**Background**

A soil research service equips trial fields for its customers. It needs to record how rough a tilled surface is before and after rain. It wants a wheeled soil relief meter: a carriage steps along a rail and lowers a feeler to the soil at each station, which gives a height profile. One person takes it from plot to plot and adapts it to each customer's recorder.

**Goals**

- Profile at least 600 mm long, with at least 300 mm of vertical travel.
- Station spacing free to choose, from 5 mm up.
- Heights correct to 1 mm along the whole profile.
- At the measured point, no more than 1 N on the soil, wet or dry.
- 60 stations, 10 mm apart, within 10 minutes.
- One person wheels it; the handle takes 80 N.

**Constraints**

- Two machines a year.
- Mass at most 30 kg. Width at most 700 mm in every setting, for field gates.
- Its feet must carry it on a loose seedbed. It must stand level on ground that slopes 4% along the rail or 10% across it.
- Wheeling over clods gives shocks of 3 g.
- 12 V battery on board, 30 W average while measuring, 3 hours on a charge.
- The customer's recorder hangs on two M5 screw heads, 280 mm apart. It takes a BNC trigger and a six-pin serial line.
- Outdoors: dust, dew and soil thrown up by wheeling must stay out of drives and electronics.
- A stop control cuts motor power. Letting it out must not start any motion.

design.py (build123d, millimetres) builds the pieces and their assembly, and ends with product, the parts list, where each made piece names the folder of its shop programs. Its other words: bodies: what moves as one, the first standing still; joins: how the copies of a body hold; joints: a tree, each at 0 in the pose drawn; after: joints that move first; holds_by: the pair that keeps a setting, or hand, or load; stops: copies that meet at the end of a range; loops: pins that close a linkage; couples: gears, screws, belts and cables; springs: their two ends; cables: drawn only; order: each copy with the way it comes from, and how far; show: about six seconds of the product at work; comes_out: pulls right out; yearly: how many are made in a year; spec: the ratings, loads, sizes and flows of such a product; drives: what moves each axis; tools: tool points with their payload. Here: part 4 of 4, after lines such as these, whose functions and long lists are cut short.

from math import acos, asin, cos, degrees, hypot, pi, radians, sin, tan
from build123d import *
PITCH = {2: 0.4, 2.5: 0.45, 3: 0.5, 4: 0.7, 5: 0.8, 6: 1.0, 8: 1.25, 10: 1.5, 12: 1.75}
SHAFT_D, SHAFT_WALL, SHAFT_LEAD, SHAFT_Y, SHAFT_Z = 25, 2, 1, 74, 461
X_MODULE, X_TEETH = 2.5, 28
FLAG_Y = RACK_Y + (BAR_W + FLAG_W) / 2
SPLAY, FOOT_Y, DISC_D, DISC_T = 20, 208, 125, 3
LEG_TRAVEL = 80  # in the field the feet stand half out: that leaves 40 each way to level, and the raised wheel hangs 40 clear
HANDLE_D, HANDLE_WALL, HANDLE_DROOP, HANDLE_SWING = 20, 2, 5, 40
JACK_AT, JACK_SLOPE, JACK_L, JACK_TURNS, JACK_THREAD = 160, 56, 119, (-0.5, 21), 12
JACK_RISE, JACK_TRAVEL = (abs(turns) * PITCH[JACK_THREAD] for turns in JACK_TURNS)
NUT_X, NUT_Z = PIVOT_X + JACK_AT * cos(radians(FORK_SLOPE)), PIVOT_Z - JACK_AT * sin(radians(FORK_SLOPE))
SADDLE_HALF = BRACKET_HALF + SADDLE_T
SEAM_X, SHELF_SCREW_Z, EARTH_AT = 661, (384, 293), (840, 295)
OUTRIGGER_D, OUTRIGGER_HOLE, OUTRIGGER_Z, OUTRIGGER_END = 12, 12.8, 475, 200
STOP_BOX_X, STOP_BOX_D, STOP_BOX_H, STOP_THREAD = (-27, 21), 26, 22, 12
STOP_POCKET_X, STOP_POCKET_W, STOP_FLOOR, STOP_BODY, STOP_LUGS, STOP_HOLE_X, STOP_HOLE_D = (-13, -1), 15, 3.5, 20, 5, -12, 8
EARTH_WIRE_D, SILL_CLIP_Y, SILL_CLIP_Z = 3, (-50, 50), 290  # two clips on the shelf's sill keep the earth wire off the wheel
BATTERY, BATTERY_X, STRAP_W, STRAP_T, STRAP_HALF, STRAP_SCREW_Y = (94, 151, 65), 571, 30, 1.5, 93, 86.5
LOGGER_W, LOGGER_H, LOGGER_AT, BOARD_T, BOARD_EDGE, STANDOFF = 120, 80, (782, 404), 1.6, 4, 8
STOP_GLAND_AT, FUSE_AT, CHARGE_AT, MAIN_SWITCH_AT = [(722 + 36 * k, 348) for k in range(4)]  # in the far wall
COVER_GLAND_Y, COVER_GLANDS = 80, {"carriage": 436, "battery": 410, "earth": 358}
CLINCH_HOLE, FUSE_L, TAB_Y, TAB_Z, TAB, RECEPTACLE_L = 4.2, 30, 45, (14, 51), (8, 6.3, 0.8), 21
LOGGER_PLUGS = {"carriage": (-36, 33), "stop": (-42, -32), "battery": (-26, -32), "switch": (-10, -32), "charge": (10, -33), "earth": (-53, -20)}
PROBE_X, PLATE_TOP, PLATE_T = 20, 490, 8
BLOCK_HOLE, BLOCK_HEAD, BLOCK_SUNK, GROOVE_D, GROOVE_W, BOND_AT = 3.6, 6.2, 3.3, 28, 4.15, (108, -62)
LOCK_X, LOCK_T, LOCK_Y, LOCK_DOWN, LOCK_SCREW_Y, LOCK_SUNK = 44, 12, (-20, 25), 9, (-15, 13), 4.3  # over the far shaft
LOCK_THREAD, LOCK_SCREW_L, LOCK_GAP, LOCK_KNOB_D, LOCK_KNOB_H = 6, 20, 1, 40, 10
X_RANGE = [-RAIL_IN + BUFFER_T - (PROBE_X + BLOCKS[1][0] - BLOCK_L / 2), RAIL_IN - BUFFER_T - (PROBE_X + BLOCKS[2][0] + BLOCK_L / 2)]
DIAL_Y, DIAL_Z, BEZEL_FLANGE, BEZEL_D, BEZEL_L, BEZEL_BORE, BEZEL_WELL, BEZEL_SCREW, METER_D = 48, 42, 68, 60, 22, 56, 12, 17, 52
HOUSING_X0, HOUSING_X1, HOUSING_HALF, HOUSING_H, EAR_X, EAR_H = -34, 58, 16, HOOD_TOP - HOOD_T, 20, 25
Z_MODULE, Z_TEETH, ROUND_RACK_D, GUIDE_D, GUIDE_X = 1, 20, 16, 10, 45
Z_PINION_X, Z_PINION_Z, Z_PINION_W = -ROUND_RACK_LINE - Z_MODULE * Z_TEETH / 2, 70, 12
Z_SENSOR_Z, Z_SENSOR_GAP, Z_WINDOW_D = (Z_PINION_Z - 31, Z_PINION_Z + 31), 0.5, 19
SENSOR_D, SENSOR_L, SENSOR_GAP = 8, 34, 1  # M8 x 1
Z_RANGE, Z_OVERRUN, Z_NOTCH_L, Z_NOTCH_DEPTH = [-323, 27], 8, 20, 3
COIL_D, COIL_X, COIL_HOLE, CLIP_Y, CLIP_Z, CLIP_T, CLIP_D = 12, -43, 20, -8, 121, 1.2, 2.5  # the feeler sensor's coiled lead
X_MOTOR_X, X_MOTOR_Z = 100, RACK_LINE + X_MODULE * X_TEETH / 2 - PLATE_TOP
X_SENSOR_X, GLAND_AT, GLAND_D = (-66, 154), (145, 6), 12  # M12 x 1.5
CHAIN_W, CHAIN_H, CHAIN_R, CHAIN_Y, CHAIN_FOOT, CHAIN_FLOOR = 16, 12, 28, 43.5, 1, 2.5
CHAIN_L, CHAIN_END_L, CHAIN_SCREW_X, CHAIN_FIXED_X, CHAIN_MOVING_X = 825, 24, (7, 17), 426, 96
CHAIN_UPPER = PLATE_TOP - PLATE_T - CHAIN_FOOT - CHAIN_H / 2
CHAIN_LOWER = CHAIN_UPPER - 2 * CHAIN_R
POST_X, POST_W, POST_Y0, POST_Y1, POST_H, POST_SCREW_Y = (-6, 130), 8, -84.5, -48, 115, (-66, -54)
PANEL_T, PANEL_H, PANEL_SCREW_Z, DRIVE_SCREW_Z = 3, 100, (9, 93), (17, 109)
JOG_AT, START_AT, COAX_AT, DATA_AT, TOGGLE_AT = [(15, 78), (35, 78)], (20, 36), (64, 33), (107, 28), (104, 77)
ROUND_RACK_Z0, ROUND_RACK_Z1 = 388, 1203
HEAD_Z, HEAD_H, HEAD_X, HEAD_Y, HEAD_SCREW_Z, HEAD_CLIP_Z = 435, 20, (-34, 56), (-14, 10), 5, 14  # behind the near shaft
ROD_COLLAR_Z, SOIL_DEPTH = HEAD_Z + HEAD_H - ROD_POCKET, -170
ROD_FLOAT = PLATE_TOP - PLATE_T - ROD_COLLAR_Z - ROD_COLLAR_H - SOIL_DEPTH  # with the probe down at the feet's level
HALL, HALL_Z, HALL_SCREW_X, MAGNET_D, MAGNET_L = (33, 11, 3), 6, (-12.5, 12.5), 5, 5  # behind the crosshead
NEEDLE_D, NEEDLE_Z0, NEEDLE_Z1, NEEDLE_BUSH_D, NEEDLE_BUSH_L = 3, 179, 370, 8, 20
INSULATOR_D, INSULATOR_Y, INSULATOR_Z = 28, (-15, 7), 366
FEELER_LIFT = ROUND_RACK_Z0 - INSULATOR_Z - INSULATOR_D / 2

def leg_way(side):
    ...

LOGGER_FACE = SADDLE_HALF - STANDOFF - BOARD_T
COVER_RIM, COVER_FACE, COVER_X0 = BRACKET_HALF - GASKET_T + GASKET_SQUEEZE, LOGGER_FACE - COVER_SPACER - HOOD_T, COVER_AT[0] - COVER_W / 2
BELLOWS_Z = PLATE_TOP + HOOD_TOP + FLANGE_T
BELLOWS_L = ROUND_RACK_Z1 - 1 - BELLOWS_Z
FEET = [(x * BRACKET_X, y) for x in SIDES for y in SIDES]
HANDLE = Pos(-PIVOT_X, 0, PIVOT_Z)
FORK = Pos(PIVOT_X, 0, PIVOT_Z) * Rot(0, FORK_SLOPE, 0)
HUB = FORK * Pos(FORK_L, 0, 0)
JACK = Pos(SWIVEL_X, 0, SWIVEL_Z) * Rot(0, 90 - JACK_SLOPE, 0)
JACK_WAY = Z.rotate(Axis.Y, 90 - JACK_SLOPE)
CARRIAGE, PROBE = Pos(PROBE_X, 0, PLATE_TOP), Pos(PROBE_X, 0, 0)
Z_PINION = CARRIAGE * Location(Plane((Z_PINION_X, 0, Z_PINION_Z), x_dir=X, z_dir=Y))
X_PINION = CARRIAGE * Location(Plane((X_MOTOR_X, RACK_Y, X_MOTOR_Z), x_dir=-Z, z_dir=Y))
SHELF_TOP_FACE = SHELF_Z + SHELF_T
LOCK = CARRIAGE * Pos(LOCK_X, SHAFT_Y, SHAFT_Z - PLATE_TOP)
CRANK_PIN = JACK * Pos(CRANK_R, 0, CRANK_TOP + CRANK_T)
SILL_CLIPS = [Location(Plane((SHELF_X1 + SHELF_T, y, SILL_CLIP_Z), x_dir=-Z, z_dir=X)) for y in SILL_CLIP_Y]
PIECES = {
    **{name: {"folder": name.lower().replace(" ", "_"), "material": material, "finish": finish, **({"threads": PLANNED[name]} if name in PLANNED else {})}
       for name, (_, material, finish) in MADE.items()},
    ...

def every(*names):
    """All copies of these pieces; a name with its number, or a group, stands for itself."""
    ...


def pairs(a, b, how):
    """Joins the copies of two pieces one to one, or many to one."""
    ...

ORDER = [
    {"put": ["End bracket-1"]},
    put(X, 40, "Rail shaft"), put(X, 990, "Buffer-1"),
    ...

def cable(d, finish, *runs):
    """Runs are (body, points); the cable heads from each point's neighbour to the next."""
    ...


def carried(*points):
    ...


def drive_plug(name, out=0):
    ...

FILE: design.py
def over_board(name, d, *points):
    """From its plug over the drive board's upper edge."""
    x, y, z = drive_plug(name)
    return cable(d, GREY, carried((x, y, z), (x, y - 7, z + 1), (x, y - 14, z + 10), (x, y - 5, z + 20), (x, y + 10, z + 20), *points))

def panel_wire(name, d, finish, at, behind, *points):
    return cable(d, finish, carried(drive_plug(name), drive_plug(name, 5), *points, (at[0], POST_Y0 + behind + 3, at[1]), (at[0], POST_Y0 - PANEL_T + behind, at[1])))


def from_logger(name, *points):
    u, v = LOGGER_PLUGS[name]
    return "frame", [(LOGGER_AT[0] + u, LOGGER_FACE, LOGGER_AT[1] + v), (LOGGER_AT[0] + u, LOGGER_FACE - 8, LOGGER_AT[1] + v), *points]


def out_of_cover(name, up=0):
    """Through a gland, from its inner end to its outer one."""
    return [(COVER_X0 + x, COVER_GLAND_Y, COVER_GLANDS[name] + up) for x in (8, -7, -22)]


def to_battery(tab, up, *points):
    """Over the shelf's upright and the strap, clear of the fork, to a receptacle."""
    x, z = BATTERY_X - BATTERY[0] / 2 - RECEPTACLE_L, SHELF_TOP_FACE + TAB_Z[tab]
    return [*out_of_cover("battery", up), (645, 80, 409 + up), (610, 77, 395 + up), (560, 71, 370 + up), (515, 62, 358 + up), *points, (x - 6, TAB_Y, z + 1), (x, TAB_Y, z)]


BLUE, VIOLET, GREY, EARTH = "#7fb2e8 plastic", "#6a54a0 plastic", "#30343c rubber", "#8fae3c plastic"
FUSE_X, FUSE_Y, FUSE_Z = FUSE_AT[0], SADDLE_HALF - FUSE_L + 4, FUSE_AT[1]
STOP_X, STOP_Y = SEAM_X + STOP_HOLE_X, OUTRIGGER_END + STOP_BOX_D / 2
Z_LEAD_Y = ROUND_RACK_D / 2 + Z_SENSOR_GAP + SENSOR_L
LOOP_X = -CLIP_D / 2 - CLIP_T  # a clip's loop, from the face that it is screwed to
SILL_RUN = [(place * Pos(-CLIP_Y, y, EARTH_WIRE_D / 2 + CLIP_T)).position for place in SILL_CLIPS[::-1] for y in (6, 0, -6)]
COIL_ENDS = (PROBE_X + COIL_X, 0, HEAD_Z + HEAD_H + 9), (COIL_X, 0, CLIP_Z - 20)

BEND_X = (CHAIN_FIXED_X + PROBE_X + CHAIN_MOVING_X + pi * CHAIN_R - CHAIN_L) / 2 - PROBE_X
LOWER_RUN = [(CHAIN_FIXED_X - x, CHAIN_Y, CHAIN_LOWER) for x in (0, 30)]
UPPER_RUN = [(x, CHAIN_Y, z - PLATE_TOP) for x, z in [
    (BEND_X + 20, CHAIN_LOWER), *[(BEND_X - CHAIN_R * sin(radians(a)), CHAIN_LOWER + CHAIN_R * (1 - cos(radians(a)))) for a in range(0, 181, 30)],
    (BEND_X + 20, CHAIN_UPPER), (CHAIN_MOVING_X - 30, CHAIN_UPPER), (CHAIN_MOVING_X, CHAIN_UPPER)]]

# Rails
#   +12 V   battery 12.8 V 10 Ah, double-insulated leads, 5 A slow fuse, main switch; it feeds the logger and, through the trailing cable, the drive board (0.3 A)
#   +12 VM  from +12 V through the stop button and the logger's relay, 4.8 A at most (Z starting while X holds); 10 A plugs, and cores of 0.34 mm2 for 7 A
#           The relay holds itself in. The stop button drops it, and only Start draws it again: letting the button out moves nothing
#   +5 V    the controller module's regulator on each board, 0.1 A
#   On each board, plugs with unlike pin-outs differ in series or pin count, so that no lead fits where it would do harm
# Loads
#   X motor      DRV8825 driver, 1.2 A a phase; four-core lead to plug "X motor"
#   Z motor      DRV8871 bridge, limited to 2.4 A, shorts the motor at contact; two-core lead to plug "Z motor"
#   encoder      controller inputs D2 and D3; four-core lead to plug "encoder"
#   feeler       Hall sensor, coiled lead to plug "feeler" and input A6; Z stops at 0.5 of lift, or when the signal is lost, and the lift is added to the encoder's height
#   limits       four switches, each on a divider to an input; three-core leads; a broken lead reads as the end of travel
#   stop         +12 VM on a divider to input A7: when it falls the run ends, and the next one begins by homing both axes
#   needle       green lead to a core of the coiled lead, then through the trailing cable to the logger's comparator; conduction only marks a height as moist soil
#   soil return  by the feet, the frame and the saddle's earth wire; also by the earth tip, guide rod, brush and the carriage's earth wire
#   panel        jog, start and mode to inputs; coax socket gives the trigger, data socket the serial line; the meter reads +12 V
CABLES = [
    # The needle's lead hangs in a short loop under the crosshead, and goes on as a core of the sensor's coiled lead
    cable(2.5, "#4f9a48 plastic", ("feeler", [(PROBE_X, -44, INSULATOR_Z), (PROBE_X - 5, -54, INSULATOR_Z + 3)]),
          ("probe", [PROBE.position + Vector(p) for p in [(-22, -50, 382), (-37, -30, 396), (-42, -8, 406), (-32, 9, 415), (-14, 14, 424),
                                                          (-8, HEAD_Y[1] + HALL[2] / 2, HEAD_Z + HALL_Z - HALL[1] / 2)]])),
    cable(CHAIN_H, "black plastic", ("frame", LOWER_RUN), carried(*UPPER_RUN)),
    # The trailing cable, made for chains of 5 d, is tied to both chain ends and gripped by a gland at each box
    cable(5.5, GREY, ("frame", [*out_of_cover("carriage"), (640, 79, 436), (600, 68, 436), (560, 47, 436), (529, 34, 434), (508, 31, 429), (490, 32, 423), (473, 39, 420),
                                *[(CHAIN_FIXED_X + x, CHAIN_Y, CHAIN_LOWER) for x in (CHAIN_END_L + 6, CHAIN_END_L / 2)], *LOWER_RUN]),
          carried(*UPPER_RUN, *[(CHAIN_MOVING_X + x, CHAIN_Y, CHAIN_UPPER - PLATE_TOP) for x in (CHAIN_END_L / 2, CHAIN_END_L + 6)],
                  (140, 42, -22), (147, 34, -36), (146, 20, -42), (145, 8, -32), (*GLAND_AT, -18), (*GLAND_AT, -PLATE_T), (*GLAND_AT, 22))),
    cable(4, GREY, from_logger("carriage", (739, 73, 433), (726, 72, 431), (713, 78, 435), out_of_cover("carriage")[0])),
    # The feeler sensor's lead: a tail, the coil, and a tail
    cable(CLIP_D, GREY, ("probe", [PROBE.position + Vector(p) for p in [
        (-HALL[0] / 2, HEAD_Y[1] + HALL[2] / 2, HEAD_Z + HALL_Z), (-26, 13, 439), (-35, 11, 436), (-38, 4, 437), *[(HEAD_X[0] + LOOP_X, 0, HEAD_Z + HEAD_CLIP_Z + z) for z in (-5, 5)]]] + [COIL_ENDS[0]])),
    cable(COIL_D, GREY, ("probe", [COIL_ENDS[0]]), carried(COIL_ENDS[1])),
    cable(CLIP_D, GREY, carried(drive_plug("feeler"), drive_plug("feeler", 7), (9, -63, 97), (10, -63, 114), (8, -50, 126), (-12, -32, 127), (-34, -22, 127), (-42, -8, 129),
                                *[(HOUSING_X0 + LOOP_X, 0, CLIP_Z + z) for z in (5, -5)], (COIL_X, 0, CLIP_Z - 14), COIL_ENDS[1])),
    over_board("supply", 4, (122, -18, 116), (142, 2, 85), (*GLAND_AT, 45), (*GLAND_AT, 22)),
    over_board("X motor", 4, (88, -12, 118), (110, 30, 98), (106, 58, 70), (X_MOTOR_X, 60, 54), (X_MOTOR_X, 60, 43.5)),
    over_board("Z motor", 3, (70, -18, 118), (96, 12, 100), (102, 30, 80), (93, 34, 71), (82, 34, Z_PINION_Z)),
    over_board("encoder", 3, (42, -27, 114), (26, -25, 88), (10, -24, 72), (-1, -24, Z_PINION_Z)),
    over_board("Z upper", 3, (18, -27, 122), (-25, -27, 118), (-56, -20, 112), (-60, 12, 106), (-44, 48, 102), (-16, 60, 101), (-2, 54, Z_SENSOR_Z[1]), (0, Z_LEAD_Y, Z_SENSOR_Z[1])),
    over_board("Z lower", 3, (6, -31, 120), (-35, -33, 104), (-58, -20, 68), (-60, 12, 48), (-44, 48, 40), (-16, 60, 39), (-2, 54, Z_SENSOR_Z[0]), (0, Z_LEAD_Y, Z_SENSOR_Z[0])),
    over_board("X left", 3, (-6, -35, 122), (-45, -38, 106), (-70, -28, 70), (X_SENSOR_X[0] - 1, FLAG_Y - 2, 38), (X_SENSOR_X[0], FLAG_Y, 25)),
    over_board("X right", 3, (130, -30, 118), (152, -20, 85), (X_SENSOR_X[1], FLAG_Y, 45), (X_SENSOR_X[1], FLAG_Y, 25)),
    over_board("meter", 2.5, (100, -12, 120), (118, 30, 98), (116, 46, 68), (122, DIAL_Y, 59), (131, DIAL_Y, 58)),
    panel_wire("jog", 1.8, BLUE, JOG_AT[0], 16, (36, -58, 62), (18, -58, 68)),
    panel_wire("jog", 1.8, BLUE, JOG_AT[1], 16, (48, -60, 72), (39, -59, 73)),
    panel_wire("start", 1.8, BLUE, START_AT, 19, (56, -62, 48), (34, -57, 38)),
    panel_wire("coax", 1.8, BLUE, COAX_AT, 14, (86, -64, 44), (74, -60, 34)),
    panel_wire("coax", 1.8, BLUE, (COAX_AT[0] + 2, COAX_AT[1] + 2), 14, (76, -62, 68), (60, -68, 64), (60, -63, 44)),
    panel_wire("data", 1.8, BLUE, DATA_AT, 18, (96, -58, 14), (105, -57, 19)),
    panel_wire("mode", 4, VIOLET, TOGGLE_AT, 16, (112, -68, 53), (100, -76, 56), (84, -76, 68), (68, -70, 80), (72, -60, 92), (92, -58, 86), (102, -61, 78)),
    cable(2.5, EARTH, carried(drive_plug("earth"), drive_plug("earth", 7), (117, -60, 14), (115, -62, 4), (BOND_AT[0] + 3, BOND_AT[1], 1.5))),
    # The battery's two leads share a gland with a two-hole seal
    cable(3, "black plastic", from_logger("battery", (750, 72, 378), (728, 72, 397), (713, 78, 407), *to_battery(0, -1.6, (494, 55, 340), (487, 49, 316), (490, 46, 298)))),
    cable(3, "red plastic", ("frame", [(FUSE_X - 6, FUSE_Y, FUSE_Z), (743, 70, 351), (738, 68, 370), (726, 68, 386), (718, 72, 400), (712, 78, 410), *to_battery(1, 1.6, (497, 53, 352), (491, 47, 339))])),
    cable(3, "red plastic", from_logger("battery", (757, 73, 368), (FUSE_X, FUSE_Y - 1, FUSE_Z + 13), (FUSE_X, FUSE_Y, FUSE_Z + 6))),
    cable(4, GREY, from_logger("stop", (735, 72, 365), (726, 73, 353), *[(STOP_GLAND_AT[0], y, STOP_GLAND_AT[1]) for y in (84, 104, 124)], (719, 144, 353), (700, 176, 385), (665, 205, 425),
                               *[(STOP_X, STOP_Y, OUTRIGGER_Z + z) for z in (-26, -14, -6)], (STOP_X + 3, STOP_Y, OUTRIGGER_Z - 1), (STOP_X + 9, STOP_Y, OUTRIGGER_Z))),
    cable(3, GREY, from_logger("switch", (780, 72, 367), (810, 69, 358), (827, 73, 350), (MAIN_SWITCH_AT[0], 79, MAIN_SWITCH_AT[1]), (MAIN_SWITCH_AT[0], 84, MAIN_SWITCH_AT[1]))),
    cable(3, GREY, from_logger("charge", (793, 73, 365), (794, 73, 354), (CHARGE_AT[0], 80, CHARGE_AT[1]), (CHARGE_AT[0], 86, CHARGE_AT[1]))),
    cable(EARTH_WIRE_D, EARTH, from_logger("earth", (724, 75, 380), (715, 76, 366), (710, 79, 359), *out_of_cover("earth"), (663, 79, 355), (657, 78, 342), (653, 76, 303), (651, 69, 287),
                                           *SILL_RUN, (655, -68, 283), (668, -75, 284), (720, -81, 287), (815, -89, 293), (EARTH_AT[0] - 3, -93, EARTH_AT[1]))),
]

LEG_JOINTS = [f"leg {k}" for k in (1, 2, 3, 4)]
CRANK_RANGE = [360 * turns for turns in JACK_TURNS]
LOCK_RANGE = [360 * way / PITCH[LOCK_THREAD] for way in (SHAFT_D / 2 - LOCK_Y[1], LOCK_GAP)]

product = {
    "name": "Wheeled soil relief meter",
    "yearly": 2,
    "pieces": PIECES,
    "bodies": {
        "frame": every("End bracket"),
        "carriage": every("Carriage plate", "Bearing block", "Block sleeve", "Sleeve screw", "Block screw", "Carriage earth screw",
                          "Z housing", "Housing screw", "Rack bush", "Guide bush", "Guide collar", "Z motor",
                          "Z motor screw", "Pinion outer ring", "Encoder", "Encoder screw", "Z limit switch", "Z switch nut", "Motor mount", "Mount screw", "X motor",
                          "X motor screw", "X limit switch", "X switch nut", "Carriage gland", "Panel post", "Post screw", "Drive board", "Drive screw", "Window panel",
                          "Panel screw", "Jog button", "Start button", "Start cap", "Coax socket", "Data socket", "Data insert", "Mode switch", "Mode switch nut",
                          "Small panel nut", "Large panel nut", "Hood", "Dial bezel", "Battery meter", "Meter screw", "Bellows flange", "Hood stud", "Hood nut", "Bellows", "Lower clip",
                          "Panel seal", "Lock block", "Lock block screw", "Rod brush", "Chain end-2", "Chain screw-3", "Chain screw-4", "Lead clip-2", "Clip screw-2",
                          "Pinion cover", "Pinion cover screw", "Coil tube", "Coil cap"),
        "lock": every("Lock screw"),
        "X rotor": every("X motor shaft", "X pinion", "X pinion screw"),
        "Z rotor": every("Z motor shaft", "Z pinion", "Z pinion screw", "Pinion inner ring", "Encoder hub", "Encoder hub screw"),
        "probe": every("Round rack", "Stop collar", "Collar screw", "Crosshead", "Crosshead screw", "Fork rod", "Probe fork", "Needle bush", "Upper clip",
                       "Feeler sensor", "Sensor screw", "Lead clip-1", "Clip screw-1"),
        "rod": every("Guide rod", "Earth tip", "Rod cap", "Rod collar", "Rod collar screw"),
        "feeler": every("Needle", "Needle collar", "Needle screw", "Needle chuck", "Feeler stem", "Feeler magnet", "Insulator", "Terminal", "Feeler plate", "Plate screw"),
        "handle": every("Handle cheek", "Cross tube", "Grip tube", "Handle tube", "Tube cap", "Handle stud", "Wing nut"),
        "fork": every("Fork arm", "Fork tube", "Fork bush", "Hoop", "Axle", "Hub inner ring", "Hub spacer", "Axle spacer", "Axle washer", "Axle nut"),
        "wheel": every("Wheel", "Tyre", "Hub outer ring"),
        "swivel": every("Jack swivel", "Swivel dowel"),
        "crank": every("Jack screw", "Jack jam nut", "Jack stop nut", "Crank stem", "Crank screw", "Crank arm", "Grip screw"),
        "grip": every("Crank grip"),
        "nut": every("Jack nut", "Nut dowel"),
        **{name: [f"Foot stem-{k}", f"Foot disc-{k}"] for k, name in enumerate(LEG_JOINTS, 1)},
    },
    "joins": [
        *pairs("Rail shaft", "End bracket-1", "clamp"), *pairs("Rail shaft", "End bracket-2", "clamp"), *pairs("Buffer", "Rail shaft-2", "press"),
        *pairs("Battery", "Battery shelf", "rests"),  # between four posts, and pressed down by the strap's pads
        # TIG fillets
        *pairs("Foot stem", "Foot disc", "weld"), *pairs("Handle cheek", "Cross tube", "weld"), *pairs("Cross tube", "Handle tube", "weld"), *pairs("Grip tube", "Handle tube", "weld"),
        *pairs("Beam cheek", "Beam plate", "weld"), *pairs("Fork arm", "Fork tube", "weld"), *pairs("Fork arm", "Hoop", "weld"),
        *pairs("Crank arm", "Crank stem", "weld"), *pairs("Dial bezel", "Hood", "weld"),
        *[join for part, seat in [
            ("Tube cap", "Grip tube"), ("Rod cap", "Guide rod"), ("Shaft cap", "Rail shaft"), ("Fork bush", "Fork tube"), ("Nut dowel", "Jack nut"), ("Swivel dowel", "Jack swivel"),
            ("Hub outer ring", "Wheel"), ("Block sleeve", "Bearing block"), ("Rack bush", "Z housing"), ("Guide bush", "Z housing"),
            ("Guide collar", "Z housing"), ("Pinion outer ring", "Z housing"), ("Needle bush", "Probe fork"),
            ("Needle chuck", "Insulator"), ("Feeler stem", "Insulator"), ("Data insert", "Data socket"), ("Stop bushing", "Stop box"), ("Coil cap", "Coil tube"),
            ("Battery receptacle", "Battery")] for join in pairs(part, seat, "press")],
        # Self-clinching: the sheet flows into a groove in each shank
        *[join for part, sheet in [("Lip nut", "Saddle"), ("Shelf nut", "Battery shelf"), ("Battery post", "Battery shelf"), ("Strap nut", "Battery strap"),
                                   ("Sill nut", "Battery shelf"), ("Standoff", "Saddle back")] for join in pairs(part, sheet, "press")],
        # Retaining compound, which leaves the metals touching; the magnet has epoxy, and the foam is self-adhesive
        *[join for part, seat in [("Leg pin", "Leg tube"), ("Foot socket", "Leg tube"), ("Fork rod", "Probe fork"), ("Earth tip", "Guide rod"), ("Feeler magnet", "Feeler stem"),
                                  ("Battery pad", "Battery strap"), ("Logger gasket", "Saddle back"), ("Panel seal", "Window panel"), ("Coil tube", "Carriage plate")] for join in pairs(part, seat, "glue")],
        # The upper clip holds the bellows' other cuff on the round rack in the same way, though that is another body
        *pairs("Bellows", "Bellows flange", "press"), *pairs("Lower clip", "Bellows", "clamp"),
    ],
    "joints": [
        {"name": "X", "type": "slide", "on": "frame", "moves": "carriage", "at": [PROBE_X, SHAFT_Y, SHAFT_Z], "axis": [1, 0, 0], "range": X_RANGE},
        {"name": "Z", "type": "slide", "on": "carriage", "moves": "probe", "at": [PROBE_X, 0, PLATE_TOP + Z_PINION_Z], "axis": [0, 0, 1], "range": Z_RANGE},
        {"name": "X rotor", "type": "hinge", "on": "carriage", "moves": "X rotor", "at": list(X_PINION.position), "axis": [0, 1, 0]},
        {"name": "Z rotor", "type": "hinge", "on": "carriage", "moves": "Z rotor", "at": list(Z_PINION.position), "axis": [0, 1, 0]},
        {"name": "feeler", "type": "slide", "on": "probe", "moves": "feeler", "at": [PROBE_X, 0, ROUND_RACK_Z0], "axis": [0, 0, 1], "range": [0, FEELER_LIFT], "holds_by": "load"},
        {"name": "rod", "type": "slide", "on": "probe", "moves": "rod", "at": [PROBE_X + GUIDE_X, 0, ROD_COLLAR_Z], "axis": [0, 0, 1], "range": [0, ROD_FLOAT],
         "after": {"Z": SOIL_DEPTH}, "holds_by": "load"},
        # One turn locks the carriage anywhere on the rail
        {"name": "lock", "type": "screw", "on": "carriage", "moves": "lock", "at": list(LOCK.position), "axis": [0, -1, 0], "pitch": PITCH[LOCK_THREAD], "range": LOCK_RANGE, "comes_out": True},
        # The wing nuts hold the handle against its own weight; when the machine is wheeled, the cheeks' noses carry it
        {"name": "handle", "type": "hinge", "on": "frame", "moves": "handle", "at": list(HANDLE.position), "axis": [0, 1, 0], "range": [0, HANDLE_SWING], "holds_by": ["Handle cheek-1", "Lug-2"]},
        {"name": "fork", "type": "hinge", "on": "frame", "moves": "fork", "at": list(FORK.position), "axis": [0, 1, 0], "range": [-0.4, 13.3]},
        {"name": "wheel", "type": "hinge", "on": "fork", "moves": "wheel", "at": list(HUB.position), "axis": [0, 1, 0]},
        {"name": "swivel", "type": "hinge", "on": "frame", "moves": "swivel", "at": list(JACK.position), "axis": [0, 1, 0], "range": [-2, 0.2]},
        {"name": "crank", "type": "hinge", "on": "swivel", "moves": "crank", "at": list(JACK.position), "axis": list(JACK_WAY), "range": CRANK_RANGE},
        {"name": "grip", "type": "hinge", "on": "crank", "moves": "grip", "at": list(CRANK_PIN.position), "axis": list(JACK_WAY)},
        {"name": "nut", "type": "slide", "on": "swivel", "moves": "nut", "at": [NUT_X, 0, NUT_Z], "axis": list(JACK_WAY), "range": [-JACK_TRAVEL, JACK_RISE]},
        *[{"name": name, "type": "slide", "on": "frame", "moves": name, "at": [x, y * FOOT_Y, DISC_T], "axis": list(-leg_way(y)), "range": [0, LEG_TRAVEL],
           "holds_by": [f"Foot screw-{k}", f"Foot stem-{k}"]} for k, (name, (x, y)) in enumerate(zip(LEG_JOINTS, FEET), 1)],
    ],
    "loops": [{"between": ["nut", "fork"], "at": [NUT_X, 0, NUT_Z], "axis": [0, 1, 0]}],
    "couples": [
        {"follows": "X rotor", "drive": "X", "ratio": 360 / (pi * X_MODULE * X_TEETH), "between": ["X pinion-1", "X rack-1"]},
        {"follows": "Z rotor", "drive": "Z", "ratio": -360 / (pi * Z_MODULE * Z_TEETH), "between": ["Z pinion-1", "Round rack-1"]},
        {"follows": "nut", "drive": "crank", "ratio": -PITCH[JACK_THREAD] / 360, "between": ["Jack nut-1", "Jack screw-1"]},
    ],
    "stops": [
        {"joint": "X", "at": X_RANGE[0], "between": ["Bearing block-2", "Buffer-1"]}, {"joint": "X", "at": X_RANGE[1], "between": ["Bearing block-3", "Buffer-2"]},
        {"joint": "Z", "at": Z_RANGE[0], "between": ["Stop collar-1", "Bellows flange-1"]}, {"joint": "Z", "at": Z_RANGE[1], "between": ["Crosshead-1", "Carriage plate-1"]},
        {"joint": "feeler", "at": 0, "between": ["Needle collar-1", "Needle bush-1"]}, {"joint": "feeler", "at": FEELER_LIFT, "between": ["Insulator-1", "Round rack-1"]},
        *[{"joint": "handle", "at": at, "between": ["Handle cheek-1", "End bracket-1"]} for at in (0, HANDLE_SWING)],
        {"joint": "crank", "at": CRANK_RANGE[0], "between": ["Jack nut-1", "Jack jam nut-1"]}, {"joint": "crank", "at": CRANK_RANGE[1], "between": ["Jack nut-1", "Jack stop nut-1"]},
        {"joint": "rod", "at": 0, "between": ["Rod collar-1", "Crosshead-1"]}, {"joint": "rod", "at": ROD_FLOAT, "between": ["Rod collar-1", "Carriage plate-1"]},
        {"joint": "lock", "at": LOCK_RANGE[1], "between": ["Lock screw-1", "Rail shaft-2"]},
        *[{"joint": name, "at": at, "between": [f"Foot stem-{k}", f"Foot screw-{k}"]} for k, name in enumerate(LEG_JOINTS, 1) for at in (0, LEG_TRAVEL)],
    ],
    # The bellows only folds with the probe, and carries none of its weight
    "springs": [{"copy": "Bellows-1", "from": ["carriage", [PROBE_X, 0, BELLOWS_Z]], "to": ["probe", [PROBE_X, 0, BELLOWS_Z + BELLOWS_L]]}],
    "drives": [
        {"joint": "X", "by": ["X motor-1", "X motor shaft-1"], "rated": 65, "peak": 85, "speed": 50},
        # 20 W at 3000 rpm through a 30:1 worm of 35% is 0.67 N m, on a 10 radius; the brake is the self-locking worm
        {"joint": "Z", "by": ["Z motor-1", "Z motor shaft-1"], "rated": 50, "peak": 65, "speed": 100, "brake": True},
    ],
    "tools": [{"on": "Needle-1", "at": [PROBE_X, 0, NEEDLE_Z0], "payload_kg": 0.5}],
    "cables": CABLES,
    "order": ORDER,
    # It scans away from the wheel, so that the earth tip only ever stands on soil that is already measured
    "show": [
        {"move": {"X": 260}, "seconds": 0.9},
        *[step for depth, clod, x in ((-160, 30, 70), (-135, 8, -120), (-165, 45, -300)) for step in (
            {"move": {"Z": depth + clod}, "seconds": 0.4}, {"move": {"Z": depth, "rod": clod}, "seconds": 0.15}, {"move": {"Z": depth - 4, "rod": clod + 4, "feeler": 4}, "seconds": 0.1},
            {"move": {"Z": depth + clod, "rod": 0, "feeler": 0}, "seconds": 0.15}, {"move": {"Z": 0}, "seconds": 0.4}, {"move": {"X": x}, "seconds": 0.5})],
        {"move": {"X": 0}, "seconds": 0.8},
    ],
    "spec": {
        "grams": 24000,
        "volts": 12, "watts": 30, "run_hours": 3,  # it draws 1.6 A on average
        "loads": [{"joint": "handle", "newtons": 80}],  # wheeled like a barrow
    },
}
